We want a programmable floor coding robot for children from about five, sold under our own brand and built by a contract manufacturer, 60,000 a year. It goes with our printed floor map, a jigsaw of square cells at 128 mm pitch. The child enters a route on the robot itself (forward, back, left, right, plus start, clear and mode), it drives there cell by cell and then talks about the place where it stopped. Add one more button, well apart from those, for our sound content. It should be an upright little character with a face and eyes that light up, in our white and blue, and the colour must not rub off.

For size, stay within 115 mm wide, 110 mm deep and 155 mm high, and under 350 g with batteries, so that a small child can carry it in one hand. A cell should take no more than 2 seconds, and after ten moves it must still stand in the right cell. The map's joints can stand 1 mm proud. It has to stay upright on a 10 degree slope, and an ordinary light press on any button must not tip it. Children will also push it along by hand, drop it and lean on it.

It must pass EN 71-1, including the 110 N compression, on the shell and on any button that faces up. It runs on 4.5 V from ordinary household batteries. They must be out of reach without a tool, with no fastener that can get lost, as EN IEC 62115 asks. We need to buy it at 11 euros ex works without batteries, so please don't spend money where the child won't notice. How it's made, and by whom, is open.

The designer's answer:

**1. What the map and the child ask of it**

A 128 mm cell in 2 s means at least 64 mm/s. I design for 310 g, or 3.0 N. On a 10° slope with 5% rolling drag the drive needs 3.0 × (0.17 + 0.05) = 0.7 N, which is 0.006 N m at each 35 mm wheel. The hard cases are the 110 N from above and a tall figure that is poked with a finger.

**2. Two driven wheels and one ball**

Two wheels 72 mm apart turn the robot on the spot, inside its cell. Four driven wheels would scrub sideways in every turn and lose the count. A second ball in front would steady the figure, but on a 1 mm joint four supports rock and unload a driven wheel. So there is one 16 mm steel ball, 51 mm behind the axle. With that alone nothing would catch a forward tip, so a fixed toe under the front of each wheel pod does. The toes hang 2 mm clear of the floor, to pass a 1 mm joint, and land 20 mm ahead of the axle once the figure has tipped about 5°.

**3. The figure leans back**

I estimate the weight 67 mm up. With the body upright it lies about 9 mm behind the axle, and the robot tips forward at atan(9/67) = 8°. Leaning everything back 6° brings it to 14 mm and 12°.

**4. Route keys on the head, one button on the chest**

A level push on the chest acts 68 mm up and tips the figure over its ball at about 1.6 N. A press on the head lands mostly between axle and ball. So the seven route keys go on top, and only the separate button sits on the chest. All eight switches close at 1 N.

**5. A way round the switches for 110 N**

A key closes its switch at 0.5 mm. At 0.8 mm its legs, or the OK key's skirt, land on the key board over ribs of the lower head, before the switch's 1.1 mm stroke ends. The force goes on through neck and torso to the wheels and ball. From the OK key, 16 mm behind the axle, the ball takes 110 × 16/51 = 35 N and each wheel 38 N. A side key, 18.3 mm off the middle, adds 110 × 18.3/72 = 28 N to one wheel: 66 N. The wheel hangs 5.6 mm outside the middle of its bearing: 66 × 5.6 = 370 N mm, or 140 MPa in a 3 mm steel axle. At that key's tip it would be 170 MPa; cold-drawn C10C yields at about 300. A rib round the axle's outer end, with 0.4 mm of play, bears only in a fall. Pressed that hard in its middle, the forward key tips the figure onto its toes. The press then lies 14 mm ahead of the axle, and the toes take 110 × 14/20 = 77 N, or 39 N each.

**6. Two stacked motors and one train, used twice**

- The price points to brushed motors of size 130. Geared steppers would need no encoder, but I expect them to cost more.
- End to end, the motors take 2 × (2.3 + 25 + 9.4) = 73 mm. With gears and wheels outboard of that the robot would be 135 mm wide. Stacked, with their shafts pointing opposite ways, they fit in 100 mm.
- A worm would save stages but locks when a child pushes the toy. Four spur stages (10:30, 10:32, 10:34, 10:36) give 117.5:1 and can be driven backward.
- At 6,000 rpm the wheels turn at 51 rpm, or 94 mm/s. On 4.5 V the motor's 0.4 mN m × 117.5 × 0.67 gives 0.03 N m a wheel, five times the need; the 4.2 V behind the supply's diode still give four times.
- There is no slip clutch. A wheel carries about 1.1 N, so at a friction of 1 its tyre slips at 0.02 N m. If it is jammed, the stalled motor puts 0.11 N m on the output gear: 12 N on teeth 3 mm wide, about 27 MPa, where acetal yields at about 65.

**7. Counting the way**

Twelve slots on the wheel would give one pulse every 9 mm. On the first gear, which turns 39 times as fast, they give 470 pulses a turn, or 0.23 mm each. The tyres are crowned by 0.5 mm, so the track stays at their middles.

**8. Cells high at the back**

Three AAA cells give 4.5 V, and their 35 g behind the axle helps the balance. AA cells would add about 35 g and bring it to 345 g, with hardly any margin. The door hooks in with two tabs. Its waisted M2 screw stays in the door and runs into a metal nut, because the door will be opened often.

**9. Face, voice and wires**

One smoked polycarbonate lens covers two diffusing rings, lit by four blue LEDs. A 28 mm speaker sits behind slots in the back of the head. Twelve wires pass the fixed neck. Plugs differ by their number of ways, except in two pairs. Swapped motor leads only exchange forward and back; battery and chest leads share only the minus pin, so a swap does no harm.

**10. Colour without paint**

Blue areas are separate ABS mouldings: caps, keys and chest panel. That costs a few small moulds but no painting, and the colour goes right through.

**How the pieces are made**

- Shells, keys, caps, neck and door: injection-moulded ABS, with 2 mm walls in the shells and drafted ribs. 
- Gears, hubs and encoder discs: moulded acetal. Each cluster and output gear has its gate in a 0.7 mm well, so the vestige stays below the face.
- Gear case and cover: moulded PA6, split through all the shaft axes.
- Lens and eye rings: moulded PC. Tyres: moulded TPE, stretched over a ridge.
- Axles: cold-headed steel, 120,000 a year, with no turning.
- Contacts: stamped, nickel-plated steel. Springs: coiled wire.
- Bought: motors, grooved pins, photo interrupters, switches, LEDs, speaker, connectors, ball, screws and nut.

**Order of assembly and service**

1. Press the pinions onto the motors, the discs onto the first gears, the pins into the gears, and the output gears and wheels onto the axles.
2. Lay wheels, gears and motors into the open gear case, in order from wheel to motor; each rolls into mesh. Grease them and screw the cover on.
3. Build crown, face and lower head with its neck, and close the head with four screws.
4. Stake the chest panel to the front shell; add the button and its board.
5. Fit nut, contacts, switch and ball to the rear shell.
6. Screw in the drive block, the head by its neck's lug, and the main board. Plug in the leads and lay in the caps.
7. Close the front shell with four screws from behind, then fit cells and door.

For service, the same four screws free the front shell. The chest lead has a loop, so the shell can be laid aside.

**Check against the brief**

- Size: met, 100 of 115 wide, 94 of 110 deep and 139 of 155 mm high.
- Mass under 350 g: 280 g is the budget, and I estimate nearer 310 g; to be weighed.
- A cell in 2 s: met at 4.5 V, 128/94 = 1.4 s. With cells at 1.1 V I expect about 1.6 s; to be tested.
- Right cell after ten moves: to be tested; slip and play matter more than the 0.23 mm pulse.
- 1 mm joints: met for clearance, 2 mm under the toes and 3.2 mm under the ball's cup; driving over them is to be tested.
- 10° slope: 12° from the estimated weight position; to be tested.
- Light press on the head: no fall by calculation; to be tested. Pressed at its tip along its travel, the forward key lifts the ball at about 1.6 N, and the figure rocks onto its toes. There the weight lies 9 mm behind the axle and the key's tip 25 mm ahead of it, so the toes hold up to 3.0 × (9 + 20)/(25 − 20) = 17 N. Whether the buyer counts that rocking as tipping is still to be asked; if so, the key has to move back. Straight down on the outer edge of the clear or mode key, 3.0 × 21/11 = 5.7 N tips the figure sideways, where no toe catches it; if children press harder, those keys must move inward.
- Light press on the chest: missed. The button closes at 1 N, but it lifts the wheels at 1.9 N along its travel, and at 1.6 N if pushed level. A firm poke will tip the figure over its ball, and that is too little for a child's finger. Before release the button has to sit 25 mm lower. At 43 mm up, a level push tips the figure at 3.0 × (51 − 14)/43 = 2.6 N; whether that is enough for children is to be tested. The belly curves in there, below the chest panel, so the shapes of panel, button and board have to be worked out anew. The model doesn't have this yet.
- Pushing by hand: to be tested. The train can turn back; if its friction is too high for that, the tyres slip, but only under the toy's own weight. A hand that loads each wheel with 15 N lets 15 × 17.5 = 260 N mm reach the output gear, near its teeth's yield; if the train doesn't turn before that, it needs a slip clutch.
- 110 N and drops: the axle holds 110 N by calculation; the whole toy is to be tested, as is the rest of EN 71-1, the speaker's loudness included.
- 4.5 V, tool-opened door, captive screw: met as drawn, with three 1.5 V cells and a 2 mm thread behind a 1.7 mm hole; the screw's hold against a pull is to be tested.
- Colour: met, moulded in.
- 11 euros: not costed; quotes have to settle it before release. Brushed motors, one gear set for both sides, one mould for all four arrow keys, no clutch and no paint serve it.

design.py (build123d, millimetres) builds the pieces and their assembly, and ends with product, the parts list, where each made piece names the folder of its shop programs. Its other words: bodies: what moves as one, the first standing still; joins: how the copies of a body hold; joints: a tree, each at 0 in the pose drawn; holds_by: the pair that keeps a setting, or hand, or load; stops: copies that meet at the end of a range; couples: gears, screws, belts and cables; followers: pushed along until they touch; rolls: how it runs on the floor; springs: their two ends; cables: drawn only; order: each copy with the way it comes from, and how far; show: about six seconds of the product at work; slack: loose by nature, but captive; along: threaded on before the wire is fixed; yearly: how many are made in a year; spec: the ratings, loads, sizes and flows of such a product; drives: what moves each axis. Part 1 of 3:

FILE: design.py
"""Programmable floor coding robot: two geared wheels, a rear ball, seven keys on the head.

Sizes are those of the upright figure: x to the right, y to the rear, z up, with the two
body shells meeting at y = 0. The whole figure leans back about its wheel axis.
"""
import math
from functools import cache

from build123d import *


FWD, AFT, UP, DOWN, RIGHT, LEFT = (0, -1, 0), (0, 1, 0), (0, 0, 1), (0, 0, -1), (1, 0, 0), (-1, 0, 0)
FRONT, BACK = -1, 1  # the side of the parting on which a half lies
TOP, BOTTOM = 1, -1
SIDES = (1, -1)
ON_BASE = (Align.CENTER, Align.CENTER, Align.MIN)

# Mouldings
WALL = 2
RIB = 1.2
DRAFT = 0.6
CORNER_R, ROOT_R = WALL / 2, WALL / 4  # inside, where walls meet, and at the roots of ribs and bosses
SHUT_OFF = 4  # the lean of faces on which steel shuts on steel
PLAY = 0.1  # a side, between mouldings that are fixed to each other
LIP_H, LIP_T = 0.9, 0.9  # tongue round the seams
PRESS, KNURL_PRESS = 0.04, 0.08  # on the diameter: of a plug, and of acetal on a knurl
LEAD_IN = 0.3
GATE_SINK = 0.7  # the room for the vestige of a gate that faces another piece

# Tapping screws 2.3 and their bosses
SCREW_D, SCREW_HEAD_D, SCREW_HEAD_H = 2.3, 4.4, 1.9
SCREW_SHORT, SCREW_LONG = 6, 8
PILOT_D, CLEAR_D, BOSS_D = 1.8, 2.6, 4.6
WELL_D, WELL_BOSS_D, EAR_D, EAR_T = 5, 7.4, 5.6, 1.5

# Stance
TRACK, WHEEL_D, TYRE_W = 72, 35, 8
AXLE_Z = WHEEL_D / 2
LEAN = 6  # the weight lies 14 behind the axle, and the forward key 2 ahead of it
BALL_D, BALL_Y, BALL_PLAY = 16, 52, 0.15  # the rear ball, far enough back to bear a press on a corner key
TOE_X, TOE_Z, TOE_W, TOE_H, TOE_L, TOE_SLOPE = 26, 8.2, 3, 10, 21, 10  # once the figure leans, the toes end 2 over the floor
BALL_Z = AXLE_Z + (BALL_D / 2 - AXLE_Z + BALL_Y * math.sin(math.radians(LEAN))) / math.cos(math.radians(LEAN))

# Body
TORSO = [(0, 22), (10, 23.5), (20.5, 29.5), (28, 38), (33.5, 48), (36.5, 58), (37.3, 66), (36.3, 76), (33.5, 85), (30, 90), (26, 92.8), (19, 95.4)]  # radius, z
TORSO_TOP, ROOF_DRAFT, POD_BLEND = 93.3, 1, 2
POD_X, POD_Z, POD_R, POD_CAP_R = 29.5, 24, 20.5, 11.5
SHOULDER_X, SHOULDER_Z, SHOULDER_R, SHOULDER_CAP_R, SHOULDER_CAP_TILT = 37.6, 83, 12.4, 7, 12
CAP_FLANGE, CAP_DEPTH, CAP_WALL = 1, 3.6, 1.4  # flange behind the wall
ARM_X, ARM_R, HAND_Z = 41.3, 7, 48
ARM_WEB = (26, 39, 38, 80, 3.8)  # x0, x1, z0, z1 and depth of the web between arm and torso
THUMB = (30, 41, 45, 61, 9.5)
THUMB_GAP = (26, 37, 46, 60, 9.5)  # inside, the thumb's hollow opens into the torso's
THUMB_R, THUMB_CORNER, THUMB_GROOVE_W, THUMB_GROOVE_DEPTH = 3.2, 4, 1.2, 0.5
SLOT_PLAY, SLOT_TOP_IN, SLOT_TOP_OUT = 0.7, 25.5, 29.2  # wheel slots, with a slanted top
SHOULDER_SCREW, POD_SCREW = (32, 84), (16, 21.5)  # x, z
GUIDE_Z, GUIDE_D, GUIDE_L, GUIDE_POINT = 67, 2.4, 3.6, 1.2  # pointed pins in the arms lead the shells together before the tongue enters
STEADY_X, STEADY_T, STEADY_H, STEADY_PLAY = 41.75, 1.5, 12, 0.4  # a rib round each axle's outer end, which bears only in a fall

# Chest
PANEL_W, PANEL_BOTTOM, PANEL_TOP, PANEL_CORNER, PANEL_T, PANEL_LEDGE = 51.5, 43.5, 91.5, 2, 1.6, 7
PANEL_SIDE_TOP = 90  # under the chin its top edge arches down to the corners
BROW_Y, BROW_R, BROW_W = -27.1, 35, 47  # the body's edge over the panel is cut back on this arc, to a land of 0.5
STAKES = [(s * x, z) for x, z in ((22, 72), (13, 51.5)) for s in SIDES]
STAKE_D, STAKE_HOLE_D, STAKE_HEAD_D, STAKE_HEAD_H, STAKE_SEAT_Y = 2.2, 2.5, 4, 0.9, -22.5
BUTTON_Z, BUTTON_D, BUTTON_DISH_D, BUTTON_FACE_Y, BUTTON_SEAT_Y = 64, 10.4, 13, -37.6, -34.2
CHEST_BOARD, CHEST_SCREW_X = (28, 13), 10.4

# Back, cell bay and tail
PACK_W, PACK_H, PACK_Z, PACK_Y, PACK_CORNER, PACK_EDGE, PACK_DRAFT = 58, 48, 65.5, 45, 5, 1.5, 1.5
CELL_D, CELL_L, CELL_PITCH = 10.3, 44.3, 11  # IEC R03 (AAA)
BAY_W, BAY_H, BAY_Z, BAY_FLOOR_Y, BAY_WALL = 50.6, 34, 69, PACK_Y - 13.7, 1.6
CELL_Y = BAY_FLOOR_Y + CELL_D / 2
CELLS = [(BAY_Z - CELL_PITCH, -1), (BAY_Z, 1), (BAY_Z + CELL_PITCH, -1)]  # z, and the side of the plus pole
CONTACT_T, CONTACT_W, CONTACT_H, CONTACT_TAG, CONTACT_TAG_W, CONTACT_WINDOW, CONTACT_RAIL = 0.5, 9, 10, 5, 2.2, 6.8, 1.6
CONTACT_SLOT, CONTACT_BITE = CONTACT_T + 0.15, 0.2
DIMPLE_D, DIMPLE_H = 2.2, 0.6  # stands out far enough to meet the shortest plus nub, 0.8, between the rails
CONTACT_TAG_HOLE = 1, (0, 1.3 - CONTACT_TAG)  # across, and where
CONTACT_X = BAY_W / 2 - CONTACT_T  # the face toward the cells
CONTACTS = [(1, BAY_Z - CELL_PITCH, 1), (-1, BAY_Z + CELL_PITCH, 1), (-1, BAY_Z - CELL_PITCH / 2, 2), (1, BAY_Z + CELL_PITCH / 2, 2)]  # side, z, cells spanned
SPRING_D, SPRING_WIRE, SPRING_COILS, SPRING_FREE = 4.6, 0.45, 4, 8  # its end coil bears within the smallest flat minus contact of an IEC 60086-2 R03 cell, 4.3 across
SPRING_FITTED = 2 * CONTACT_X - DIMPLE_H - CELL_L
MINUS_X = CONTACT_X - SPRING_FITTED  # where a cell's flat end meets its spring
DOOR_T, DOOR_LAP, DOOR_TAB_X, DOOR_TAB_W, DOOR_TAB_L, DOOR_TAB_T = 1.8, 1, 14, 7, 1.4, 1.3
DOOR_SCREW_Z, DOOR_EAR_D, DOOR_EAR_T, DOOR_SCREW_Y = 47.2, 6.6, 3, PACK_Y - 1.7
DOOR_SCREW_D, DOOR_SCREW_L, DOOR_SCREW_HEAD = 2, 6, (4, 1.6)  # captive screw M2
DOOR_WAIST_D, DOOR_WAIST_L, DOOR_HOLE_D = 1.45, 2.6, 1.7  # its waist turns in a hole that is narrower than its thread
DOOR_SEAT_Y = PACK_Y - DOOR_EAR_T
NUT_AF, NUT_H, NUT_Y = 4, 1.6, DOOR_SEAT_Y - 1.5  # ISO 4032 M2, drawn against the floor of a hexagon pocket
SCOOP_X, SCOOP_W, SCOOP_Z, SCOOP_Y = -14.5, 14, 46.5, CELL_Y - 2.5  # finger room beside the lowest cell's plus end, and its lowest and deepest points
DOOR_LIP, NAIL_W, NAIL_GAP = 1.7, 10, 1.3  # the door covers the scoop, and stands out over a notch for a fingernail
SWITCH_X, SWITCH_Z, SWITCH_Y, SWITCH_PITCH, SWITCH_TRAVEL = 15.7, 46.9, PACK_Y - 7.5, 15, 3
SWITCH_HOLE_D, SWITCH_SCREW_D, SWITCH_PILOT_D = 2.2, 2, 1.6
SWITCH_BODY, SWITCH_PLATE, SWITCH_LEVER, SWITCH_TAG = (10.4, 5.8, 5), (19.5, 5.8, 0.5), (3, 3, 8.5), 3
TAIL_W, TAIL_TOP, TAIL_CAP, TAIL_SCREW_Z, TAIL_CLEARANCE = 12.4, 37.2, 5, 26.2, 3.2
TAIL_PEG_D, TAIL_PEG_Z, CUP_R = 2.6, 32.4, BALL_D / 2 + BALL_PLAY + WALL
KEEL_Z = TORSO[0][1] - 0.1

# Neck
NECK_W, NECK_D, NECK_FLANGE, NECK_SCREW_X, NECK_HOLE = 30, 16, 2, 10, (11, 8)
NECK_TOP, NECK_T = TORSO_TOP, 1.6
NECK_SHOULDER = TORSO_TOP - WALL - 3 * PLAY
NECK_FOOT = NECK_SHOULDER - NECK_T
LUG_W, LUG_H, LUG_T, LUG_Y = 20, 6.2, 2, 8.6  # the lug by which two screws clamp the neck to the back shell, and its rear face
LUG_SCREWS = [(s * 6, NECK_FOOT - LUG_H / 2) for s in SIDES]  # x, z

# Head
HEAD_Z = 114.6
HEAD = [(-29.5, 83.2, 38.2), (-26, 84.8, 40.6), (-19, 85.3, 41.7), (-5, 84, 42), (9, 80.5, 42), (21, 74.5, 41), (31, 66, 38), (37.5, 56.5, 29), (40.8, 45, 15), (41.5, 35, 4)]  # y, width, height
HEAD_SCREWS = [(s * x, y) for x, y in ((32.5, -15), (32.5, 12)) for s in SIDES]
EAR_PLATE, EAR_PROUD = [(-3, 0), (-2.5, 12), (19, 8), (20, 0)], 0.7  # y, height over the seam
VISOR_W, VISOR_H, VISOR_APEX_Y, VISOR_R, VISOR_T, VISOR_BACK_Y = 80.8, 35.8, -35.5, 260, 2, -25.7
RIM_T, RIM_LIP, RIM_TAB_X, RIM_TAB = 1.3, 0.6, 12, (8, 1.1, 1.5)
RIM_TABS = (-RIM_TAB_X, 0, RIM_TAB_X)
RIM_GATE_W = 5  # a pocket in the head at either end of the rim takes its gate's vestige
BARB_W, BARB_L, BARB_CATCH, BARB_RAMP = 3, 1.4, 0.4, 0.8  # two barbs on the mask snap in ahead of the rim's middle tabs
BARB_Y = VISOR_BACK_Y - RIM_TAB[2] - PLAY / 2
MASK_T = 1.4
EYE_X, EYE_D, PUPIL_D = 19.5, 22, 15
EYE_SEAT_Y, EYE_LEDGE, EYE_PLAY = -30.4, 0.6, 0.3
EYE_BOARD, EYE_BOARD_Y, EYE_SCREW_Z, LED_R, LED_PITCH = (54, 25), -22.5, 8, 9, 2.54
GRILLE_PITCH, GRILLE_W, GRILLE_H = 3.6, 1.8, (10, 14, 16, 17, 16, 14, 10)

# Speaker
SPEAKER_D = 28  # outside diameter
SPEAKER_H = 5  # depth over all
SPEAKER_RIM = 2  # width of the gasket on the rim
SPEAKER_RIM_H = 0.6  # gasket thickness
SPEAKER_TRAY = 2.6  # basket depth, rim to floor
SPEAKER_FLOOR = 22  # diameter of the basket's floor
SPEAKER_CUP = 13.5  # magnet cup diameter
SPEAKER_VENT = 2.2  # vents in the floor
SPEAKER_RIM_T, SPEAKER_Y, SPEAKER_HOLD_X, SPEAKER_PADS = SPEAKER_RIM_H + 0.5, 34, 1.5 * GRILLE_PITCH, (1.35, 3.9, 8.9)

# Keys
KEYS_Y, KEY_TOP, KEY_DECK_Z = 3.5, HEAD_Z + 23.7, HEAD_Z + 16.8
KEY_LIFT = 0.3  # a key lies on its switch this far under its stop, so that no tolerance holds a switch down
KEY_PLAY, KEY_FLANGE, KEY_FLANGE_T, KEY_WALL, KEY_TOP_T, KEY_POST_D, KEY_EDGE = 0.25, 0.75, 1, 1.2, 1.6, 3, 0.9
OK_D, OK_EDGE, OK_DISH_R, OK_DISH_DEPTH, SYMBOL_DEPTH = 21, 1.4, 25, 0.5, 0.25
ARROW_BASE, ARROW_TIP, ARROW_HALF, ARROW_CORNER, ARROW_SLOPE, ARROW_SWITCH = 13, 29, 14.6, 1.6, 3, 18.3
CORNER_KEY = [(30, 4), (24, 24), (5.5, 28.5)]  # about the OK key
CORNER_KEY_R, CORNER_KEY_SLOPE, CORNER_KEY_RISE, CORNER_SWITCH = 11, 9, 1.3, (20.4, 19.4)
TACT_W, TACT_H, TACT_BODY_H, TACT_BUTTON_D, TACT_SPAN, TACT_STROKE = 6, 5, 3.5, 3.5, 9, 1.1  # its rubber plunger makes contact at 0.5, and gives as far as its stroke
KEY_TRAVEL, KEY_LEG_D, KEY_LEG_SPAN = 0.8, 2.4, 9  # then a key's legs, to either side of its switch, land on the board over the head's ribs
KEY_FOOT_Z, KEY_POST_OUT = KEY_DECK_Z - KEY_LIFT - KEY_FLANGE_T, 0.3
KEY_POST_Z = KEY_FOOT_Z - KEY_POST_OUT
KEY_LEG_Z = KEY_POST_Z - TACT_H + KEY_TRAVEL
KEY_BOARD = [(28.5, -22), (28.5, 17), (18, 27.5), (11, 27.5), (8, 24)]  # the half at +x, about the OK key
KEY_SCREWS, KEY_RIB_FROM, KEY_RIB_TO = [(-18, -14), (18, -14)], 3, 20
ARROW_TURNS = (-90, 90, 0, 180)  # forward, back, and to either side
KEY_SWITCHES = [(0, KEYS_Y), *[(ARROW_SWITCH * math.cos(math.radians(a)), KEYS_Y + ARROW_SWITCH * math.sin(math.radians(a))) for a in ARROW_TURNS],
                *[(s * CORNER_SWITCH[0], KEYS_Y + CORNER_SWITCH[1]) for s in SIDES]]
TACT_TURNS = [0] * (1 + len(ARROW_TURNS)) + [-45 * s for s in SIDES]  # the corner switches lie along the board's slanted edges

# Gear train, from the motor to the wheel; x is measured outward on either side
MODULE, PRESSURE_ANGLE, SHIFT, TOOTH_THINNING, CENTRE_PLAY = 0.5, 20, 0.3, 0.02, 0.08
PINION_TEETH, WHEEL_TEETH = 10, (30, 32, 34, 36)
WHEEL_X = [(17.6, 19.4), (21.1, 22.9), (23.35, 25.55), (26.05, 29.1)]  # the faces of each large wheel
PINION_END = [23.4, 25.65, 29.15]
GEAR_END = [25.6, 25.85, 29.35, 29.35]
GATE_R, GATE_WELL_D = 4.6, 2.8  # the well for the pin gate in each wheel's web
GEAR_HUB_D, GEAR_HUB_H, END_PLAY, TIP_ROOM = 3.6, 0.25, 0.15, 0.4
PIN_D, PINS = 1.5, [(15.6, 12), (19.8, 8), (20.6, 10)]  # ISO 8742: where each starts, and its length
PIN_BORE, PIN_SEAT, SEAT_LEAD_IN = PIN_D - 0.015, PIN_D + 0.1, 0.2  # a pin's ridged middle grips its cluster, and its plain ends turn in the case
CENTRES = [MODULE * (PINION_TEETH + z) / 2 + CENTRE_PLAY for z in WHEEL_TEETH]
GEAR_Z = [AXLE_Z + sum(CENTRES[k + 1:]) for k in range(4)]
RATIO = math.prod(z / PINION_TEETH for z in WHEEL_TEETH)
DISC_D, DISC_T, DISC_SLOTS, DISC_SLOT_W, DISC_SLOT_R, DISC_FLAT, DISC_PRESS = 14, 1.3, 12, 1.2, 4.6, 1.5, 0.09
AXLE_D, AXLE_X, AXLE_L, AXLE_BORE = 3, 21.5, 21, 3.15
HUB_X, HUB_D, RIM_D, RIM_W, RIDGE_H, RIDGE_W, HUB_WALL = 31.7, 6, 30, 7.4, 0.9, 2.4, 1.5
TREAD_RIBS, TREAD_DEPTH, TREAD_CROWN, TYRE_STRETCH = 80, 0.6, 0.5, 0.8  # the crown keeps the track at the middle of the tyres

# Motors of size 130 (outline FA-130), stacked; the lower drives the wheel at +x
MOTOR_D, MOTOR_FLATS, MOTOR_L, MOTOR_CAP_L = 20.1, 15.1, 25, 5
MOTOR_BOSS_D, MOTOR_BOSS_H, MOTOR_REAR_D, MOTOR_REAR_H = 6.15, 1.7, 10, 2.3  # the bearing bosses on the can and on the end cap
MOTOR_SHAFT_D, MOTOR_SHAFT_L, MOTOR_TAG_L, MOTOR_TAG_W, MOTOR_TAG_Y, MOTOR_X = 2, 9.4, 3, 1.6, 6.6, 10
MOTOR_Z = {s: GEAR_Z[0] - s * CENTRES[0] for s in SIDES}
PINION_W, PINION_BORE = 4, MOTOR_SHAFT_D - 0.06
PINION_X = MOTOR_X + MOTOR_SHAFT_L - PINION_W

# Drive block
CASE_WALL = 1.1
CASE_SCREWS = [(s * x, z) for x, z in ((15.5, 29), (23.8, 62.5)) for s in SIDES]
CASE_PEGS, CASE_PEG_D = [(-8.5, 29.5), (8.5, 29.5)], 2
CASE_MOUNT_Z, CASE_MOUNT_STEP, CASE_FOOT = 73.5, 10.5, (17.8, 14.3)
GUSSET_T, GUSSET_SPAN, GUSSET_L, GUSSET_SLOPE = 1.4, 26, 18, 29  # above and below the long post, against a load on the head
CASE_MOUNTS = [(0, CASE_MOUNT_Z), *[(s * CASE_FOOT[0], CASE_FOOT[1]) for s in SIDES]]  # x, z of the screws that hold it in the rear shell

# Boards and their sockets
BOARD_T = 1.2
MAIN_BOARD_Y, MAIN_BOARD_Z = -12.5, 65
MAIN_BOARD = [(23.5, -19), (27.5, -16.5), (27.5, -11.5), (23, -9), (23, 16.5), (20.5, 19)]  # the half at +x
MAIN_SCREWS = [(-10.5, 71.8), (10.5, 71.8)]
ZH_PITCH, ZH_DEPTH, ZH_H, ZH_PLUG_H = 1.5, 3.5, 4.5, 5.6  # JST ZH
SOCKETS = {"battery": (18, 66.3, 90), "right motor": (18, 60, 90), "left motor": (-18, 60, 90), "chest": (-18, 66.3, 90), "speaker": (-12.5, 79.5, 0), "eyes": (12.5, 79.5, 0)}  # x, z, turn
KEY_SOCKET, KEY_WAYS = (0, 79.5, 0), 8
# Leads are told apart by their number of ways. The motors have one pin-out; battery and chest share only their minus pin, so that a swap does no harm.
WAYS = {"right motor": 2, "left motor": 2, "battery": 3, "chest": 3, "eyes": 4, "speaker": 5}
WIRED = {"right motor": (1, 2), "left motor": (1, 2), "battery": (1, 3), "chest": (1, 2), "eyes": (2, 3), "speaker": (2, 3)}  # the pins that carry a wire
KEY_PADS = [((k - 3.5) * 1.7, KEYS_Y + 5) for k in range(KEY_WAYS)]  # where the wires are soldered
EYE_PADS, CHEST_PADS, WIRE_HOLE = [(6, -1.2), (6, 1.2)], [(2, 4.9), (-2, 4.9)], 0.7
SENSOR, SENSOR_GAP, SENSOR_TIP_Y, SENSOR_LEADS = (5.5, 2.6, 4.8), 3, -4.5, (4.5, 1.4)  # Sharp GP1S094
SENSOR_X = PINION_END[0] + DISC_T / 2
KEY_BOARD_Z = KEY_POST_Z - TACT_H - BOARD_T
CHEST_POST_Y = BUTTON_SEAT_Y + KEY_LIFT + KEY_FLANGE_T + KEY_POST_OUT
CHEST_BOARD_Y = CHEST_POST_Y + TACT_H + BOARD_T
WIRE_D, WIRE_BEND = 0.9, 3.1


# ---------------------------------------------------------------- features that many pieces share

def tan(degrees):
    return math.tan(math.radians(degrees))


def facing(at, way):
    """The plane through a point that looks along a main axis."""
    return Plane(at, x_dir=UP if way[0] else RIGHT, z_dir=way)


def peg(at, way, d, length, draft=DRAFT):
    """A round post or core pin, d across at its start; a negative draft widens it."""
    if not draft:
        return Solid.make_cylinder(d / 2, length, facing(at, way))
    return Solid.make_cone(d / 2, d / 2 - length * tan(draft), length, facing(at, way))


def grown(sketch, amount):
    """An outline moved outward, or inward by a negative amount."""
    return Face(sketch.face().outer_wire().offset_2d(amount, kind=Kind.INTERSECTION)) if amount else sketch.face()


def prism(sketch, plane, length, draft=DRAFT):
    """An outline drawn on XY, extruded from a plane with draft; a negative draft widens it."""
    block = Solid.extrude(sketch.face(), (0, 0, length))
    if draft:
        block = block.draft(block.faces().sort_by(Axis.Z)[1:-1], Plane.XY, draft)
    return plane.location * block


def oblong(width, height, corner=0):
    """A rectangle with round corners; with round ends if the corner takes all of a side."""
    with BuildSketch() as outline:
        if 2 * corner >= min(width, height):
            SlotOverall(max(width, height), min(width, height), rotation=90 * (height > width))
        elif corner:
            RectangleRounded(width, height, corner)
        else:
            Rectangle(width, height)
    return outline.sketch


def pad(at, way, width, height, length, corner=0, draft=DRAFT, edge=0):
    """A rib, block or pocket with draft, whose far edges may be rounded."""
    block = prism(oblong(width, height, corner), Plane.XY, length, draft)
    if edge:
        block = block.fillet(edge, block.faces().sort_by(Axis.Z)[-1].edges())
    return facing(at, way).location * block


def pilot(at, way, depth, d=PILOT_D):
    """The hole for a tapping screw, with its lead-in."""
    return peg(at, way, d, depth) + peg(at, way, d + 2 * LEAD_IN, LEAD_IN + 0.1, 45)


def ball(at, radius):
    return facing(at, RIGHT).location * Solid.make_sphere(radius)


def seam(half, plane, way, height):
    """The section in which a half ends, drawn out across the seam."""
    faces = [f for f in half.faces().filter_by(plane) if abs(plane.to_local_coords(f.center()).Z) < 1e-4]
    return [Solid.extrude(f, Vector(way) * height) for f in faces]


# ---------------------------------------------------------------- body

@cache
def torso(side, inset=0, sunk_roof=True):
    """Half of the egg-shaped torso under its flat roof, that far under the skin."""
    ends = [(1, 0), (-1, 0.25)]
    skin = Edge.make_spline([Vector(p) for p in TORSO], [Vector(t) for t in ends])
    spots = [skin.param_at_point(Vector(p)) for p in TORSO[1:-1]]
    points = [(0, TORSO[0][1] + inset), *[Vector(p) + skin.tangent_at(u).rotate(Axis.Z, 90) * inset for p, u in zip(TORSO[1:], [*spots, 1])]]
    with BuildPart() as half:
        with BuildSketch(Plane.XZ):
            with BuildLine():
                Spline(*points, tangents=ends)
                Polyline(points[-1], (0, points[-1].Y), points[0])
            make_face()
        revolve(axis=Axis.Z, revolution_arc=180)
        split(bisect_by=Plane((0, 0, TORSO_TOP - inset * sunk_roof), z_dir=(0, tan(ROOF_DRAFT), 1)), keep=Keep.BOTTOM)
    return half.part if side == BACK else half.part.rotate(Axis.Z, 180)


def half_ball(x, z, radius, side):
    with BuildPart() as half:
        with BuildSketch(Plane.XZ):
            with Locations((x, z)):
                Circle(radius)
                Rectangle(3 * radius, 2 * radius, align=(Align.CENTER, Align.MAX if side == BACK else Align.MIN), mode=Mode.INTERSECT)
        revolve(axis=Axis((x, 0, z), RIGHT), revolution_arc=180)
    return half.part


def half_arm(x, radius, side):
    with BuildPart() as half:
        with BuildSketch(Plane.XZ):
            with BuildLine():
                RadiusArc((x, HAND_Z - radius), (x + side * radius, HAND_Z), -side * radius)
                Polyline((x + side * radius, HAND_Z), (x + side * radius, SHOULDER_Z), (x, SHOULDER_Z), (x, HAND_Z - radius))
            make_face()
        revolve(axis=Axis((x, 0, 0), UP), revolution_arc=180)
    return half.part


def thumb_groove(hand):
    """The shallow field in an arm's front that sets its thumb off."""
    x0, x1, z0, z1, depth = THUMB
    field = pad((hand * (x0 + x1) / 2, 0, (z0 + z1) / 2), FWD, x1 - x0 + 2 * THUMB_GROOVE_W, z1 - z0 + 2 * THUMB_GROOVE_W, depth, THUMB_CORNER + THUMB_GROOVE_W, -DRAFT)
    return field - half_arm(hand * ARM_X, ARM_R - THUMB_GROOVE_DEPTH, FRONT)


def relief(sizes, hand, side, inset, corner=0, edge=0):
    """A raised field on a half shell: the web beside an arm, or a thumb."""
    x0, x1, z0, z1, depth = sizes
    return pad((hand * (x0 + x1) / 2, 0, (z0 + z1) / 2), (0, side, 0), x1 - x0 - 2 * inset, z1 - z0 - 2 * inset, depth - inset, corner, 2, edge)


def tail_post(start, way, length, inset=0, edge=0):
    """The tail's round-topped outline, drawn along a way; it is TAIL_W wide at the ball's centre."""
    wide = 2 * ((BALL_Y - start) * tan(DRAFT) - inset)
    low = BALL_Z - TAIL_W / 2
    return pad((0, start, (low + TAIL_TOP) / 2), way, TAIL_W + wide, TAIL_TOP - low + wide, length, TAIL_W, edge=edge)


def under_keel(rise, slope, length):
    """All that lies under the keel's floor, or under a level above it."""
    return pad((0, 0, KEEL_Z + rise - 20), AFT, 40, 40, length, draft=slope)


def ball_cup(side):
    """The front or rear half of the cup round the ball, cut off below so that only the ball meets the floor."""
    below = pad((0, BALL_Y, BALL_Z - BALL_D / 2 + TAIL_CLEARANCE - 10), (0, side, 0), 30, 20, BALL_D, draft=-LEAN)
    return Pos(0, BALL_Y, 0) * half_ball(0, BALL_Z, CUP_R, side) - below


def tail(inset):
    """A keel from the torso's lower back, and the front half of the ball's cup under its end."""
    with BuildPart() as keel:
        add(tail_post(0, AFT, BALL_Y - inset, inset))
        add(under_keel(inset, -DRAFT if inset else DRAFT, BALL_Y), mode=Mode.SUBTRACT)
        if inset:
            fillet(keel.faces().sort_by(Axis.Z)[0].edges().sort_by(SortBy.LENGTH)[-2:], CORNER_R)
        else:
            add(pad((0, BALL_Y, (BALL_Z + KEEL_Z + 1) / 2), FWD, TAIL_W, KEEL_Z + 1 - BALL_Z, TAIL_CAP + 1))
            add(ball_cup(FRONT))
    return keel.part


@cache
def body_skin(side, inset=0):
    """The front or back half of the body as one solid, that far under the skin."""
    with BuildPart() as skin:
        add(torso(side, inset))
        add([half_ball(hand * POD_X, POD_Z, POD_R - inset, side) for hand in SIDES])
        if not inset:
            fillet([edge for pod in skin.faces().filter_by(GeomType.SPHERE) for edge in pod.edges() if abs((edge @ 0.5).Y) > 1], POD_BLEND)
        add([half_ball(hand * SHOULDER_X, SHOULDER_Z, SHOULDER_R - inset, side) for hand in SIDES])
        if not inset:
            fillet([edge for edge in skin.edges(Select.NEW) if abs((edge @ 0.5).Y) > 1], CORNER_R)
        for hand in SIDES:
            add(relief(ARM_WEB, hand, side, inset))
            arm = half_arm(hand * ARM_X, ARM_R - inset, side)
            add(arm - thumb_groove(hand) if side == FRONT and not inset else arm)
            if side == FRONT:
                add(relief(THUMB, hand, side, inset, THUMB_CORNER - inset, THUMB_R - inset))
        if side == BACK:
            spread = PACK_Y * tan(PACK_DRAFT) - inset
            add(pad((0, 0, PACK_Z), AFT, PACK_W + 2 * spread, PACK_H + 2 * spread, PACK_Y - inset, PACK_CORNER + spread, PACK_DRAFT, 0 if inset else PACK_EDGE))
            add(tail(inset))
    return skin.part


def cap_seats():
    """For each blue cap: the plane in its ball's centre that looks through it, the ball's radius and its own."""
    tilt = math.radians(SHOULDER_CAP_TILT)
    pods = [(Plane((s * POD_X, 0, POD_Z), x_dir=AFT, z_dir=(s, 0, 0)), POD_R, POD_CAP_R) for s in SIDES]
    return pods + [(Plane((s * SHOULDER_X, 0, SHOULDER_Z), x_dir=AFT, z_dir=(s * math.cos(tilt), 0, math.sin(tilt))), SHOULDER_R, SHOULDER_CAP_R) for s in SIDES]


def cap_foot(ball_r, cap_r):
    """How far from the ball's centre a cap's flange begins."""
    return math.sqrt(ball_r ** 2 - cap_r ** 2) - CAP_DEPTH


def cap_collars(side):
    """The ribs in which the caps' flanges lie."""
    return [seat.location * Rot(0, 90 * side * (1 if seat.x_dir.Y > 0 else -1), 0) * Pos(-side * (cap_foot(ball_r, cap_r) + 0.3), 0, 0)
            * prism(oblong(3.2, 2 * cap_r + 9), Plane.XY, ball_r, -DRAFT) for seat, ball_r, cap_r in cap_seats()]


def cap_bores():
    """The hole and groove for each cap."""
    bores = []
    for seat, ball_r, cap_r in cap_seats():
        foot = cap_foot(ball_r, cap_r)
        bore = peg((0, 0, foot - 1.6), UP, 2 * (cap_r + PLAY), ball_r - foot + 2, 0)
        groove = peg((0, 0, foot - PLAY), UP, 2 * (cap_r + CAP_FLANGE + PLAY), CAP_FLANGE + 2 * PLAY, 0)
        bores.append(seat.location * Rot(0, 0, 90) * (bore + groove))
    return bores


def wheel_slots(side):
    """The slots through which the tyres show."""
    inner, outer = TRACK / 2 - TYRE_W / 2 - SLOT_PLAY, TRACK / 2 + TYRE_W / 2 + SLOT_PLAY
    slots = []
    for hand in SIDES:
        with BuildSketch() as outline:
            corners = [(hand * x, -side * z) for x, z in ((inner, 0), (outer, 0), (outer, SLOT_TOP_OUT), (inner, SLOT_TOP_IN))]
            Polygon(*corners[::-hand * side], align=None)
        slots.append(prism(outline.sketch, facing((0, -side * WALL, 0), (0, side, 0)), POD_R + 2 * WALL, -DRAFT))
    return slots


def toes():
    """A blunt bar under the front of each wheel pod, which catches a forward tip."""
    return [Pos(s * TOE_X, 0, TOE_Z) * Rot(TOE_SLOPE, 0, 0) * pad((0, -1, 0), FWD, TOE_W, TOE_H, TOE_L, TOE_W, edge=TOE_W / 4) for s in SIDES]


def steadies(side):
    """The ribs outboard of the wheels, each with half a bore round the axle's end."""
    ribs = [pad((s * STEADY_X, 0, AXLE_Z - 1), (0, side, 0), STEADY_T, STEADY_H, POD_R, draft=-DRAFT) for s in SIDES]
    return [rib - peg((-POD_X - POD_R, 0, AXLE_Z), RIGHT, AXLE_D + 2 * STEADY_PLAY, 2 * (POD_X + POD_R), 0) for rib in ribs]


def guide_bosses(side):
    return [peg((s * ARM_X, 0, GUIDE_Z), (0, side, 0), BOSS_D if side == BACK else GUIDE_D, ARM_R, -DRAFT) for s in SIDES]


def guide_pins():
    shank = GUIDE_L - GUIDE_POINT
    return [peg((s * ARM_X, 0, GUIDE_Z), AFT, GUIDE_D, shank, 0) + peg((s * ARM_X, shank, GUIDE_Z), AFT, GUIDE_D, GUIDE_POINT, 30) for s in SIDES]


def neck_hole():
    return pad((0, 0, NECK_SHOULDER - 0.5), UP, NECK_W + 2 * PLAY, NECK_D + 2 * PLAY, 4, NECK_D, 0)


def panel_field(margin, start=-5):
    """The chest panel's U-shaped outline, grown by a margin and drawn forward through the torso."""
    radius = PANEL_W / 2
    with BuildSketch() as outline:
        with BuildLine():
            right = Line((radius, PANEL_BOTTOM + radius), (radius, PANEL_SIDE_TOP))
            left = Line((-radius, PANEL_SIDE_TOP), (-radius, PANEL_BOTTOM + radius))
            ThreePointArc(right @ 1, (0, PANEL_TOP), left @ 0)
            ThreePointArc(left @ 1, (0, PANEL_BOTTOM), right @ 0)
        make_face()
        fillet(outline.vertices().group_by(Axis.Y)[-1], max(PANEL_CORNER, 1 - margin))
    return prism(grown(outline.sketch, margin - 0.25), facing((0, start, 0), FWD), 40 + start, -DRAFT)


def brow():
    """What is cut off the feather edge in which the body would end over the panel."""
    ahead = pad((0, 0, TORSO_TOP - 1), FWD, BROW_W, 2 * (TORSO_TOP - 1 - PANEL_SIDE_TOP), 40, draft=0)
    return ahead - peg((0, BROW_Y + BROW_R, PANEL_SIDE_TOP - 1), UP, 2 * BROW_R, 8, 0) - torso(FRONT, PANEL_T, sunk_roof=False)


def panel_ledge():
    """A thickening of the wall behind the chest panel; its inner edge is rounded, where it would run out sharp."""
    with BuildPart() as ledge:
        add(panel_field(WALL) & torso(FRONT, WALL / 2))
        add(torso(FRONT, PANEL_T + WALL), mode=Mode.SUBTRACT)
        inner = ledge.faces().filter_by(GeomType.REVOLUTION).sort_by(SortBy.AREA)[0]
        fillet([edge for edge in inner.edges() if edge.length > PANEL_W / 4 and (edge @ 0.5).Z < SHOULDER_Z], ROOT_R)
    return ledge.part


def body_screws():
    """Where the four screws that close the body stand: x, z, and the y at which the back shell's boss ends."""
    return [(s * x, z, y) for (x, z), y in ((SHOULDER_SCREW, 0), (POD_SCREW, EAR_T)) for s in SIDES]


def screw_wells():
    return [peg((x, y + EAR_T, z), AFT, WELL_D, PACK_Y, -DRAFT) for x, z, y in body_screws()]


def thumb_gaps():
    return [relief(THUMB_GAP, hand, FRONT, WALL, THUMB_CORNER - WALL, THUMB_R - WALL) for hand in SIDES]


def stake_holes():
    return [peg((x, STAKE_SEAT_Y + 1, z), FWD, STAKE_HOLE_D, 14, -DRAFT) for x, z in STAKES]


@cache
def make_body_front():
    inside, room = body_skin(FRONT, WALL - LIP_T), body_skin(FRONT, WALL)
    with BuildPart() as shell:
        add(body_skin(FRONT))
        add(toes())
        add(seam(inside, Plane.XZ, AFT, LIP_H))
        add([room, *seam(room, Plane.XZ, AFT, 2 * LIP_H)], mode=Mode.SUBTRACT)
        add(thumb_gaps(), mode=Mode.SUBTRACT)
        # The ledge that the chest panel lies on, with a seat for each stake
        add(panel_ledge() - pad((0, 0, NECK_SHOULDER), FWD, NECK_W + 2 * NECK_FLANGE + 1, 8, NECK_D / 2 + NECK_FLANGE + 0.5))
        add([peg((x, STAKE_SEAT_Y, z), FWD, STAKE_HEAD_D + 1, 12, -DRAFT) & torso(FRONT, WALL / 2) for x, z in STAKES])
        add(panel_field(PLAY) - torso(FRONT, PANEL_T + 0.03, sunk_roof=False), mode=Mode.SUBTRACT)
        add([panel_field(-PANEL_LEDGE, -12), brow()], mode=Mode.SUBTRACT)
        add(stake_holes(), mode=Mode.SUBTRACT)
        # Screw bosses and the caps' collars
        add([part & inside for part in (*[peg((x, 0, z), FWD, BOSS_D, 20, -DRAFT) for x, z, _ in body_screws()], *cap_collars(FRONT))])
        add([pilot((x, 0, z), FWD, SCREW_LONG + 0.4 + y) for x, z, y in body_screws()], mode=Mode.SUBTRACT)
        add([*cap_bores(), *wheel_slots(FRONT), neck_hole()], mode=Mode.SUBTRACT)
        add([part & inside for part in (*steadies(FRONT), *guide_bosses(FRONT))])
        add(guide_pins())
    return shell.part


def contact_width(cells):
    return CONTACT_W + (cells - 1) * CELL_PITCH


def door_outline(play):
    """The door with its screw ear and its lobe over the finger scoop, seen from behind, about the middle of the bay."""
    lobe = BAY_Z - SCOOP_Z + DOOR_LAP + DOOR_LIP
    with BuildSketch() as outline:
        with Locations((0, DOOR_LAP / 2)):
            RectangleRounded(BAY_W + 2 * (DOOR_LAP - play), BAY_H + DOOR_LAP - 2 * play + 0.4, 0.8)
        with Locations((0, BAY_Z - DOOR_SCREW_Z - DOOR_EAR_D / 2)):
            SlotCenterToCenter(DOOR_EAR_D, DOOR_EAR_D + 0.4 - 2 * play, rotation=90)
        with Locations((SCOOP_X, lobe / 2)):
            RectangleRounded(SCOOP_W + 2 * (DOOR_LAP - play), lobe - 2 * play, 3)
    return outline.sketch


def door_ear(play, length):
    return pad((0, DOOR_SEAT_Y, DOOR_SCREW_Z + 1), AFT, DOOR_EAR_D + 0.2 - 2 * play, DOOR_EAR_D + 2.2 - 2 * play, length, DOOR_EAR_D, 0)


def scoop(wall=0):
    """The finger scoop in the bay's lower side, or the wall round it."""
    return pad((SCOOP_X, SCOOP_Y - wall, SCOOP_Z + SCOOP_W / 2 - 1), AFT, SCOOP_W + 2 * wall, SCOOP_W - 2 + 2 * wall, PACK_Y - SCOOP_Y, 5 + wall, -DRAFT)


def nail_notch():
    top, low = SCOOP_Z - DOOR_LAP, PACK_Z - PACK_H / 2 - 2
    return pad((SCOOP_X, PACK_Y - DOOR_T - NAIL_GAP, (top + low) / 2), AFT, NAIL_W, top - low, DOOR_T + NAIL_GAP + 1, 1, -2)


@cache
def cell_bay():
    """The room for cells, contacts and door, which is open to the rear."""
    depth = PACK_Y - BAY_FLOOR_Y + 1
    with BuildPart() as bay:
        add(pad((0, BAY_FLOOR_Y, BAY_Z), AFT, BAY_W, BAY_H, depth, draft=-DRAFT))
        add([pad((s * BAY_W / 2, BAY_FLOOR_Y, BAY_Z), AFT, 2 * CONTACT_RAIL, BAY_H + 2, CONTACT_H) for s in SIDES], mode=Mode.SUBTRACT)  # rails
        add([pad((a * BAY_W / 4, BAY_FLOOR_Y, BAY_Z + b * CELL_PITCH / 2), AFT, 12, RIB, 2.5) for a in SIDES for b in SIDES], mode=Mode.SUBTRACT)  # ribs between the cells
        for s, z, cells in CONTACTS:
            add(pad((s * (BAY_W - CONTACT_SLOT) / 2, BAY_FLOOR_Y, z), AFT, CONTACT_SLOT, contact_width(cells), CONTACT_H + 1, draft=-DRAFT))
            add(pad((s * (CONTACT_X - 1), BAY_FLOOR_Y, z), AFT, 2.2, contact_width(cells) - CONTACT_W + CONTACT_WINDOW, CONTACT_H + 1, draft=-DRAFT))
        add(prism(door_outline(0), facing((0, PACK_Y - DOOR_T, BAY_Z), AFT), DOOR_T + 1, 0))
        add([door_ear(0, DOOR_EAR_T), scoop()])
    return bay.part


def tab_windows():
    """Windows from inside, whose steel forms the pockets for the door's tabs; it leans where it shuts on the bay's steel."""
    end, height, top = PACK_Y - DOOR_T + 1.5 * PLAY, DOOR_TAB_L + 0.9, BAY_Z + BAY_H / 2 + DOOR_TAB_L + 0.65
    roof = Plane((0, end, top), z_dir=(0, tan(DRAFT), 1))
    return [pad((s * DOOR_TAB_X, end, top - height / 2), FWD, DOOR_TAB_W + 0.5, height, 2 * (PACK_Y - BAY_FLOOR_Y), draft=-SHUT_OFF).split(roof, Keep.BOTTOM) for s in SIDES]


def ball_socket():
    return ball((0, BALL_Y, BALL_Z + BALL_PLAY), BALL_D / 2 + BALL_PLAY)


def hexagon(across_flats):
    with BuildSketch() as outline:
        RegularPolygon(across_flats / 2, 6, major_radius=False)
    return outline.sketch


def nut_pocket():
    """Open to the inside of the body, with the screw's hole through its floor."""
    at = (0, NUT_Y, DOOR_SCREW_Z)
    return prism(hexagon(NUT_AF + PLAY), facing(at, FWD), NUT_H + 1, -2) + peg(at, AFT, DOOR_SCREW_D + 0.4, DOOR_SEAT_Y - NUT_Y, 0)


def mount_hollow():
    """Cores the drive block's post from the cell bay."""
    return peg((0, BAY_FLOOR_Y + 1, CASE_MOUNT_Z), FWD, BOSS_D, BAY_FLOOR_Y - CASE_MOUNT_STEP - RIB)


@cache
def body_rebate():
    return seam(body_skin(FRONT, WALL - LIP_T - PLAY), Plane.XZ, AFT, LIP_H + PLAY)


@cache
def make_body_back():
    inside, bay_front = body_skin(BACK, WALL / 2), BAY_FLOOR_Y - BAY_WALL
    switch_screws = [(SWITCH_X + s * SWITCH_PITCH / 2, SWITCH_Y, SWITCH_Z) for s in SIDES]
    post_root = (0, bay_front + 0.5, CASE_MOUNT_Z)
    with BuildPart() as shell:
        add(body_skin(BACK))
        add(body_rebate(), mode=Mode.SUBTRACT)
        add(body_skin(BACK, WALL), mode=Mode.SUBTRACT)
        # Cell box, finger scoop, door seat and the nut's boss
        add(pad((0, bay_front, BAY_Z + RIB), AFT, PACK_W + 4, BAY_H + 2 * BAY_WALL + 2 * RIB, PACK_Y, draft=-DRAFT) & inside)
        fillet(shell.edges(Select.NEW), CORNER_R)
        add(scoop(BAY_WALL) & inside)
        add(pad((SCOOP_X + 3, NUT_Y, SCOOP_Z), AFT, SCOOP_W + 12, 12, DOOR_EAR_T, draft=-DRAFT) & inside)
        add(pad((0, NUT_Y, DOOR_SCREW_Z), AFT, DOOR_EAR_D + 2.8, NUT_AF + 6, DOOR_EAR_T, draft=-DRAFT))
        add(pad((0, NUT_Y - NUT_H - LEAD_IN, DOOR_SCREW_Z), AFT, NUT_AF + 3, NUT_AF + 6, NUT_H + 1, draft=-DRAFT))
        add([cell_bay(), *tab_windows(), nut_pocket(), nail_notch()], mode=Mode.SUBTRACT)
        add([pad((s * (BAY_W / 2 - 0.6), bay_front - 1, z), AFT, 1.2, CONTACT_TAG_W + 0.4, BAY_WALL + 1, draft=0) for s, z, cells in CONTACTS if cells == 1], mode=Mode.SUBTRACT)
        # Power switch
        add([peg(at, AFT, BOSS_D, PACK_Y - WALL / 2 - SWITCH_Y, -DRAFT) for at in switch_screws])
        add([pilot(at, AFT, SCREW_SHORT + 0.1, SWITCH_PILOT_D) for at in switch_screws], mode=Mode.SUBTRACT)
        add(pad((SWITCH_X, PACK_Y - WALL - 0.5, SWITCH_Z), AFT, SWITCH_LEVER[0] + SWITCH_TRAVEL + 1, SWITCH_LEVER[1] + 1, WALL + 1, 0.5, 0), mode=Mode.SUBTRACT)
        # Bosses for the body screws and the drive block, and the caps' collars
        add([peg((x, y, z), AFT, WELL_BOSS_D, 20, -DRAFT) & inside for x, z, y in body_screws()])
        for x, z in CASE_MOUNTS[1:]:  # beside each axle, with a web to the pod screw's boss
            add((peg((x, EAR_T, z), AFT, BOSS_D, 20, -DRAFT) + pad((x, EAR_T, z + 3), AFT, WALL, 4, 20, draft=-DRAFT)) & inside)
        add([(collar & inside) - body_rebate() for collar in cap_collars(BACK)])
        add([*screw_wells(), *[peg((x, -1, z), AFT, CLEAR_D, 5, 0) for x, z, _ in body_screws()]], mode=Mode.SUBTRACT)
        add(peg((0, EAR_T, CASE_MOUNT_Z), AFT, BOSS_D, CASE_MOUNT_STEP, -DRAFT))
        add(peg((0, CASE_MOUNT_STEP, CASE_MOUNT_Z), AFT, WELL_BOSS_D - 0.6, bay_front - CASE_MOUNT_STEP + 0.5, -DRAFT))
        add(pad(post_root, FWD, GUSSET_T, GUSSET_SPAN + 1, GUSSET_L) & peg(post_root, FWD, GUSSET_SPAN, GUSSET_L, GUSSET_SLOPE))
        add([*[pilot((x, EAR_T, z), AFT, SCREW_LONG + 0.4) for x, z in CASE_MOUNTS], mount_hollow()], mode=Mode.SUBTRACT)
        # Bosses for the neck's lug, each with a web to the roof
        for x, z in LUG_SCREWS:
            web_y = NECK_D / 2 + NECK_FLANGE + 0.5
            add((peg((x, LUG_Y, z), AFT, BOSS_D, bay_front - LUG_Y + 0.5, -DRAFT) + pad((x, web_y, z + 4), AFT, RIB, 8, bay_front - web_y + 0.5, draft=-DRAFT)) & inside)
        add([pilot((x, LUG_Y, z), AFT, SCREW_LONG + 0.4) for x, z in LUG_SCREWS], mode=Mode.SUBTRACT)
        # Tail
        add(peg((0, BALL_Y - SCREW_LONG - 0.6, TAIL_SCREW_Z), AFT, BOSS_D, SCREW_LONG, -DRAFT))
        add([ball_socket(), pilot((0, BALL_Y, TAIL_SCREW_Z), FWD, SCREW_LONG - 0.6), peg((0, BALL_Y, TAIL_PEG_Z), FWD, TAIL_PEG_D + 2 * PLAY, WALL + 0.5, 0)], mode=Mode.SUBTRACT)
        add([*cap_bores(), *wheel_slots(BACK), neck_hole()], mode=Mode.SUBTRACT)
        add([(part & inside) - body_rebate() for part in (*steadies(BACK), *guide_bosses(BACK))])
        add([pilot((s * ARM_X, 0, GUIDE_Z), AFT, GUIDE_L + 1, GUIDE_D + 2 * PLAY) for s in SIDES], mode=Mode.SUBTRACT)
    return shell.part


def make_ball_cover():
    with BuildPart() as cover:
        add([tail_post(BALL_Y, AFT, TAIL_CAP, edge=WALL), ball_cup(BACK)])
        add(ball_socket(), mode=Mode.SUBTRACT)
        add([peg((0, BALL_Y + EAR_T, TAIL_SCREW_Z), AFT, WELL_D, TAIL_CAP, -DRAFT), peg((0, BALL_Y, TAIL_SCREW_Z), AFT, CLEAR_D, TAIL_CAP, 0)], mode=Mode.SUBTRACT)
        add(peg((0, BALL_Y, TAIL_PEG_Z), FWD, TAIL_PEG_D, WALL, 3))
    return cover.part


def cap(ball_r, cap_r):
    """A blue cap that carries on its ball's curve; its origin is the ball's centre."""
    foot = cap_foot(ball_r, cap_r)
    with BuildPart() as dome:
        Sphere(ball_r)
        add(peg((0, 0, foot), UP, 2 * cap_r, ball_r), mode=Mode.INTERSECT)
        flange = peg((0, 0, foot), UP, 2 * (cap_r + CAP_FLANGE), CAP_FLANGE, 0)
        add(flange.chamfer(LEAD_IN, None, flange.edges().filter_by(GeomType.CIRCLE)))
        add(peg((0, 0, foot), UP, 2 * (cap_r - CAP_WALL), ball_r, 1) & Solid.make_sphere(ball_r - CAP_WALL), mode=Mode.SUBTRACT)
    return dome.part


def make_pod_cap():
    return cap(POD_R, POD_CAP_R)


def make_shoulder_cap():
    return cap(SHOULDER_R, SHOULDER_CAP_R)


def button_hole():
    """The chest button's hole, with the dished ring round it."""
    hole = peg((0, BUTTON_SEAT_Y + 1, BUTTON_Z), FWD, BUTTON_D + 2 * KEY_PLAY, 6, -DRAFT)
    return hole + peg((0, BUTTON_FACE_Y + 1.4, BUTTON_Z), FWD, BUTTON_D + 0.2, 2, -math.degrees(math.atan((BUTTON_DISH_D - BUTTON_D) / 1.7)))


@cache
def chest_panel(staked):
    """The panel with its four pegs, as moulded or with their heads formed."""
    inside, board_face = torso(FRONT, PANEL_T / 2), CHEST_BOARD_Y - BOARD_T
    tail_length = STAKE_HEAD_H * (STAKE_HEAD_D / STAKE_D) ** 2
    with BuildPart() as panel:
        add(torso(FRONT) & panel_field(0))
        add(torso(FRONT, PANEL_T, sunk_roof=False), mode=Mode.SUBTRACT)
        add(peg((0, BUTTON_SEAT_Y, BUTTON_Z), FWD, BUTTON_D + 3.4, 4, -DRAFT) & inside)
        add([peg((s * CHEST_SCREW_X, board_face, BUTTON_Z), FWD, BOSS_D, 10, -DRAFT) & inside for s in SIDES])
        add([pilot((s * CHEST_SCREW_X, board_face, BUTTON_Z), FWD, SCREW_SHORT + 0.6) for s in SIDES], mode=Mode.SUBTRACT)
        add(button_hole(), mode=Mode.SUBTRACT)
        for x, z in STAKES:
            add(peg((x, STAKE_SEAT_Y, z), FWD, STAKE_D, 14, -DRAFT) & inside)
            add(peg((x, STAKE_SEAT_Y, z), AFT, STAKE_HEAD_D, STAKE_HEAD_H, 0) if staked else peg((x, STAKE_SEAT_Y, z), AFT, STAKE_D, tail_length))
    return panel.part


def make_chest_panel():
    return chest_panel(staked=True)


def make_chest_button():
    """Its origin is the tip of the post that meets the switch."""
    height, flange = CHEST_POST_Y - BUTTON_FACE_Y, KEY_POST_OUT
    with BuildPart() as button:
        add(peg((0, 0, flange), UP, BUTTON_D, height - flange))
        fillet(button.edges().group_by(Axis.Z)[-1], 0.6)
        add(peg((0, 0, flange), UP, BUTTON_D + 2.2, KEY_FLANGE_T, 0))
        add(peg((0, 0, flange), UP, BUTTON_D - 2 * KEY_WALL, height - flange - 1.5), mode=Mode.SUBTRACT)
        add(peg((0, 0, 0), UP, KEY_POST_D, height - 1, -DRAFT))
    return button.part

def make_battery_door():
    inner = PACK_Y - DOOR_T
    with BuildPart() as door:
        add(prism(door_outline(0.2), facing((0, inner, BAY_Z), AFT), DOOR_T, 0))
        add(door_ear(0.15, DOOR_EAR_T - 1))
        for s in SIDES:
            add(pad((s * DOOR_TAB_X, inner, BAY_Z + BAY_H / 2 + DOOR_TAB_L - 2), FWD, DOOR_TAB_W, 4, DOOR_TAB_T, draft=4))
            add(pad((s * BAY_W / 8, inner, BAY_Z), FWD, RIB, BAY_H - 4, inner - CELL_Y - CELL_D / 2 - 0.4))  # ribs over the cells
        add(peg((0, DOOR_SCREW_Y, DOOR_SCREW_Z), AFT, DOOR_SCREW_HEAD[0] + 0.3, 3, 0), mode=Mode.SUBTRACT)
        add(peg((0, DOOR_SEAT_Y - 1, DOOR_SCREW_Z), AFT, DOOR_HOLE_D, 4, 0), mode=Mode.SUBTRACT)
    return door.part


def contact_outline(cells):
    """The corners of a contact plate: x across the cells, y from the bay's floor, with a barb on each edge."""
    half, barb = contact_width(cells) / 2, 2
    grip = half + CONTACT_BITE
    edge = [(half - 0.5, 0), (grip, barb), (half - 0.3, barb + 0.4), (half - 0.3, CONTACT_H - 0.6), (half - 0.9, CONTACT_H)]
    tag = [(CONTACT_TAG_W / 2, -CONTACT_TAG), (CONTACT_TAG_W / 2, 0)] if cells == 1 else []
    return [*tag, *edge, *[(-x, y) for x, y in (*tag, *edge)[::-1]]]


def dimples(cells):
    """One on each cell's axis: it meets the plus pole, or centres the spring."""
    return [((k - (cells - 1) / 2) * CELL_PITCH, CELL_D / 2) for k in range(cells)]


def contact(cells):
    with BuildPart() as plate:
        with BuildSketch():
            Polygon(*contact_outline(cells), align=None)
            if cells == 1:
                with Locations(CONTACT_TAG_HOLE[1]):
                    Circle(CONTACT_TAG_HOLE[0] / 2, mode=Mode.SUBTRACT)
        extrude(amount=CONTACT_T)
        for level, mode in ((CONTACT_T, Mode.ADD), (0, Mode.SUBTRACT)):
            with Locations(*[(x, y, level) for x, y in dimples(cells)]):
                Cone(DIMPLE_D / 2 + DIMPLE_H, DIMPLE_D / 2, DIMPLE_H, align=ON_BASE, mode=mode)
    return plate.part


def make_end_contact():
    return contact(1)


def make_bridge_contact():
    return contact(2)


def make_cell_spring():
    with BuildPart() as spring:
        Cylinder(SPRING_D / 2, SPRING_FITTED, align=ON_BASE)
        Cylinder(SPRING_D / 2 - SPRING_WIRE, SPRING_FITTED, align=ON_BASE, mode=Mode.SUBTRACT)
    return spring.part


def neck_hollow():
    return pad((0, 0, NECK_FOOT), UP, NECK_W - 3, NECK_D - 3, NECK_TOP - NECK_SHOULDER, NECK_D)


def lug_holes():
    return [peg((x, LUG_Y, z), FWD, CLEAR_D, LUG_T + 0.1, 0) for x, z in LUG_SCREWS]


def make_neck():
    with BuildPart() as neck:
        add(pad((0, 0, NECK_FOOT), UP, NECK_W + 2 * NECK_FLANGE, NECK_D + 2 * NECK_FLANGE, NECK_T, NECK_D, 4))
        chamfer(neck.edges().group_by(Axis.Z)[-1], 0.5)
        add(pad((0, 0, NECK_SHOULDER), UP, NECK_W, NECK_D, NECK_TOP - NECK_SHOULDER, NECK_D))
        add(pad((0, LUG_Y, NECK_FOOT), DOWN, LUG_W, 2 * LUG_T, LUG_H).split(facing((0, LUG_Y, 0), FWD)))  # its rear face is square
        add([neck_hollow(), *lug_holes()], mode=Mode.SUBTRACT)
        add(pad((0, 0, NECK_SHOULDER), UP, *NECK_HOLE, 4, 2, 0), mode=Mode.SUBTRACT)
        add([peg((s * NECK_SCREW_X, 0, NECK_SHOULDER), UP, CLEAR_D, 4, 0) for s in SIDES], mode=Mode.SUBTRACT)
    return neck.part


# ---------------------------------------------------------------- head

@cache
def head_skin(inset=0):
    """The whole head as one loft through round-ended sections, that far under the skin."""
    guide, sections = Edge.make_spline([Vector(y, w / 2, h / 2) for y, w, h in HEAD]), []
    for k in range(25):
        (y, w, h), way = guide.position_at(k / 24), guide.tangent_at(k / 24)
        normal = Vector(-way.Z, way.X).normalized()
        if h - inset * normal.Y > 0.5:
            outline = oblong(2 * (w - inset * normal.Y), 2 * (h - inset * normal.Y), w)
            sections.append(facing((0, y - inset * normal.X, HEAD_Z), FWD).location * outline.wire())
    return Solid.make_loft(sections)


def head_side(side):
    """All that lies above or below the head's seam."""
    return pad((0, 0, HEAD_Z), (0, 0, side), 120, 120, 40, draft=0)


def behind_visor():
    return pad((0, VISOR_BACK_Y + PLAY, HEAD_Z), AFT, 120, 80, 80, draft=0)


def visor_field(inset, start=VISOR_BACK_Y, draft=DRAFT):
    """The visor's round-ended outline, that far inside the rim and drawn forward."""
    return pad((0, start, HEAD_Z), FWD, VISOR_W - 2 * inset, VISOR_H - 2 * inset, 14, VISOR_H, draft)


def visor_dome(depth):
    """The ball on whose face the visor lies, that far under it."""
    return ball((0, VISOR_APEX_Y + VISOR_R, HEAD_Z), VISOR_R - depth)


def visor_opening():
    return visor_field(-PLAY, VISOR_BACK_Y + PLAY, 0)


def grille():
    """Sound slots across the seam at the back of the head."""
    slots = []
    for k, height in enumerate(GRILLE_H):
        with BuildSketch() as outline:
            half, tip = GRILLE_W / 2, GRILLE_W / 2 - height / 2 * tan(1)
            Polygon((half, 0), (tip, height / 2), (-tip, height / 2), (-half, 0), (-tip, -height / 2), (tip, -height / 2), align=None)
        slots.append(prism(outline.sketch, facing(((k - len(GRILLE_H) // 2) * GRILLE_PITCH, SPEAKER_Y + 2, HEAD_Z), AFT), 9, 0))
    return slots


def ear_plates():
    with BuildSketch() as outline:
        Polygon(*[(z, -y) for y, z in (*EAR_PLATE, *[(y, -z) for y, z in EAR_PLATE[-2:0:-1]])], align=None)
        fillet([v for v in outline.vertices() if abs(v.X) > 1], 3)
    return head_skin(-EAR_PROUD) & prism(outline.sketch, facing((-50, 0, HEAD_Z), RIGHT), 100, 0)


@cache
def head_shell(side):
    """A half of the head with its ear plates, lip, visor seat and sound slots."""
    way = (0, 0, side)
    tab_w, tab_h, tab_t = RIM_TAB
    room = head_skin(WALL) & behind_visor() & head_side(side)
    with BuildPart() as shell:
        add(head_skin())
        add(ear_plates())
        add(head_side(side), mode=Mode.INTERSECT)
        if side == BOTTOM:
            add(seam(head_skin(WALL - LIP_T) & behind_visor() & head_side(side), Plane.XY.offset(HEAD_Z), UP, LIP_H))
            add([room, *seam(room, Plane.XY.offset(HEAD_Z), UP, 2 * LIP_H)], mode=Mode.SUBTRACT)
        else:
            add(seam(head_skin(WALL - LIP_T - PLAY) & behind_visor() & head_side(BOTTOM), Plane.XY.offset(HEAD_Z), UP, LIP_H + PLAY), mode=Mode.SUBTRACT)
            add(room, mode=Mode.SUBTRACT)
        add([visor_opening(), *grille()], mode=Mode.SUBTRACT)
        add([pad((x, VISOR_BACK_Y - tab_t / 2 + 0.2, HEAD_Z), way, tab_w + 0.4, tab_t + 0.5, VISOR_H / 2 + tab_h + PLAY, draft=0) for x in RIM_TABS], mode=Mode.SUBTRACT)
        add(pad((0, VISOR_BACK_Y - tab_t / 2 + 0.2, HEAD_Z), way, VISOR_W + 2 * GATE_SINK, tab_t + 0.5, RIM_GATE_W / 2, draft=0), mode=Mode.SUBTRACT)
        add(pad((0, BARB_Y, HEAD_Z), way, BARB_W + 0.6, BARB_L + 0.4, VISOR_H / 2 + BARB_CATCH + PLAY, draft=0), mode=Mode.SUBTRACT)
        for s in SIDES:
            add(pad((s * RIM_TAB_X, VISOR_BACK_Y + 2.6, HEAD_Z + side * (VISOR_H / 2 - 3.4)), way, RIB, 5, 8, draft=-DRAFT) & head_skin(WALL / 4))  # rib behind rim and mask
    return shell.part


def ok_outline():
    with BuildSketch() as outline:
        Circle(OK_D / 2)
    return outline.sketch


def arrow_outline():
    """An arrow key that points to +x, about the OK key."""
    with BuildSketch() as outline:
        Polygon((ARROW_BASE, -ARROW_HALF), (ARROW_TIP, 0), (ARROW_BASE, ARROW_HALF), align=None)
        fillet(outline.vertices(), ARROW_CORNER)
    return outline.sketch


def corner_outline(hand):
    with BuildSketch() as outline:
        Polygon(*[(hand * x, y) for x, y in CORNER_KEY[::hand]], align=None)
        fillet(outline.vertices().sort_by_distance((hand * 100, 100, 0))[0], CORNER_KEY_R)
        fillet([outline.vertices().sort_by(Axis.Y)[0], outline.vertices().sort_by(Axis.Y)[-1]], ARROW_CORNER)
    return outline.sketch
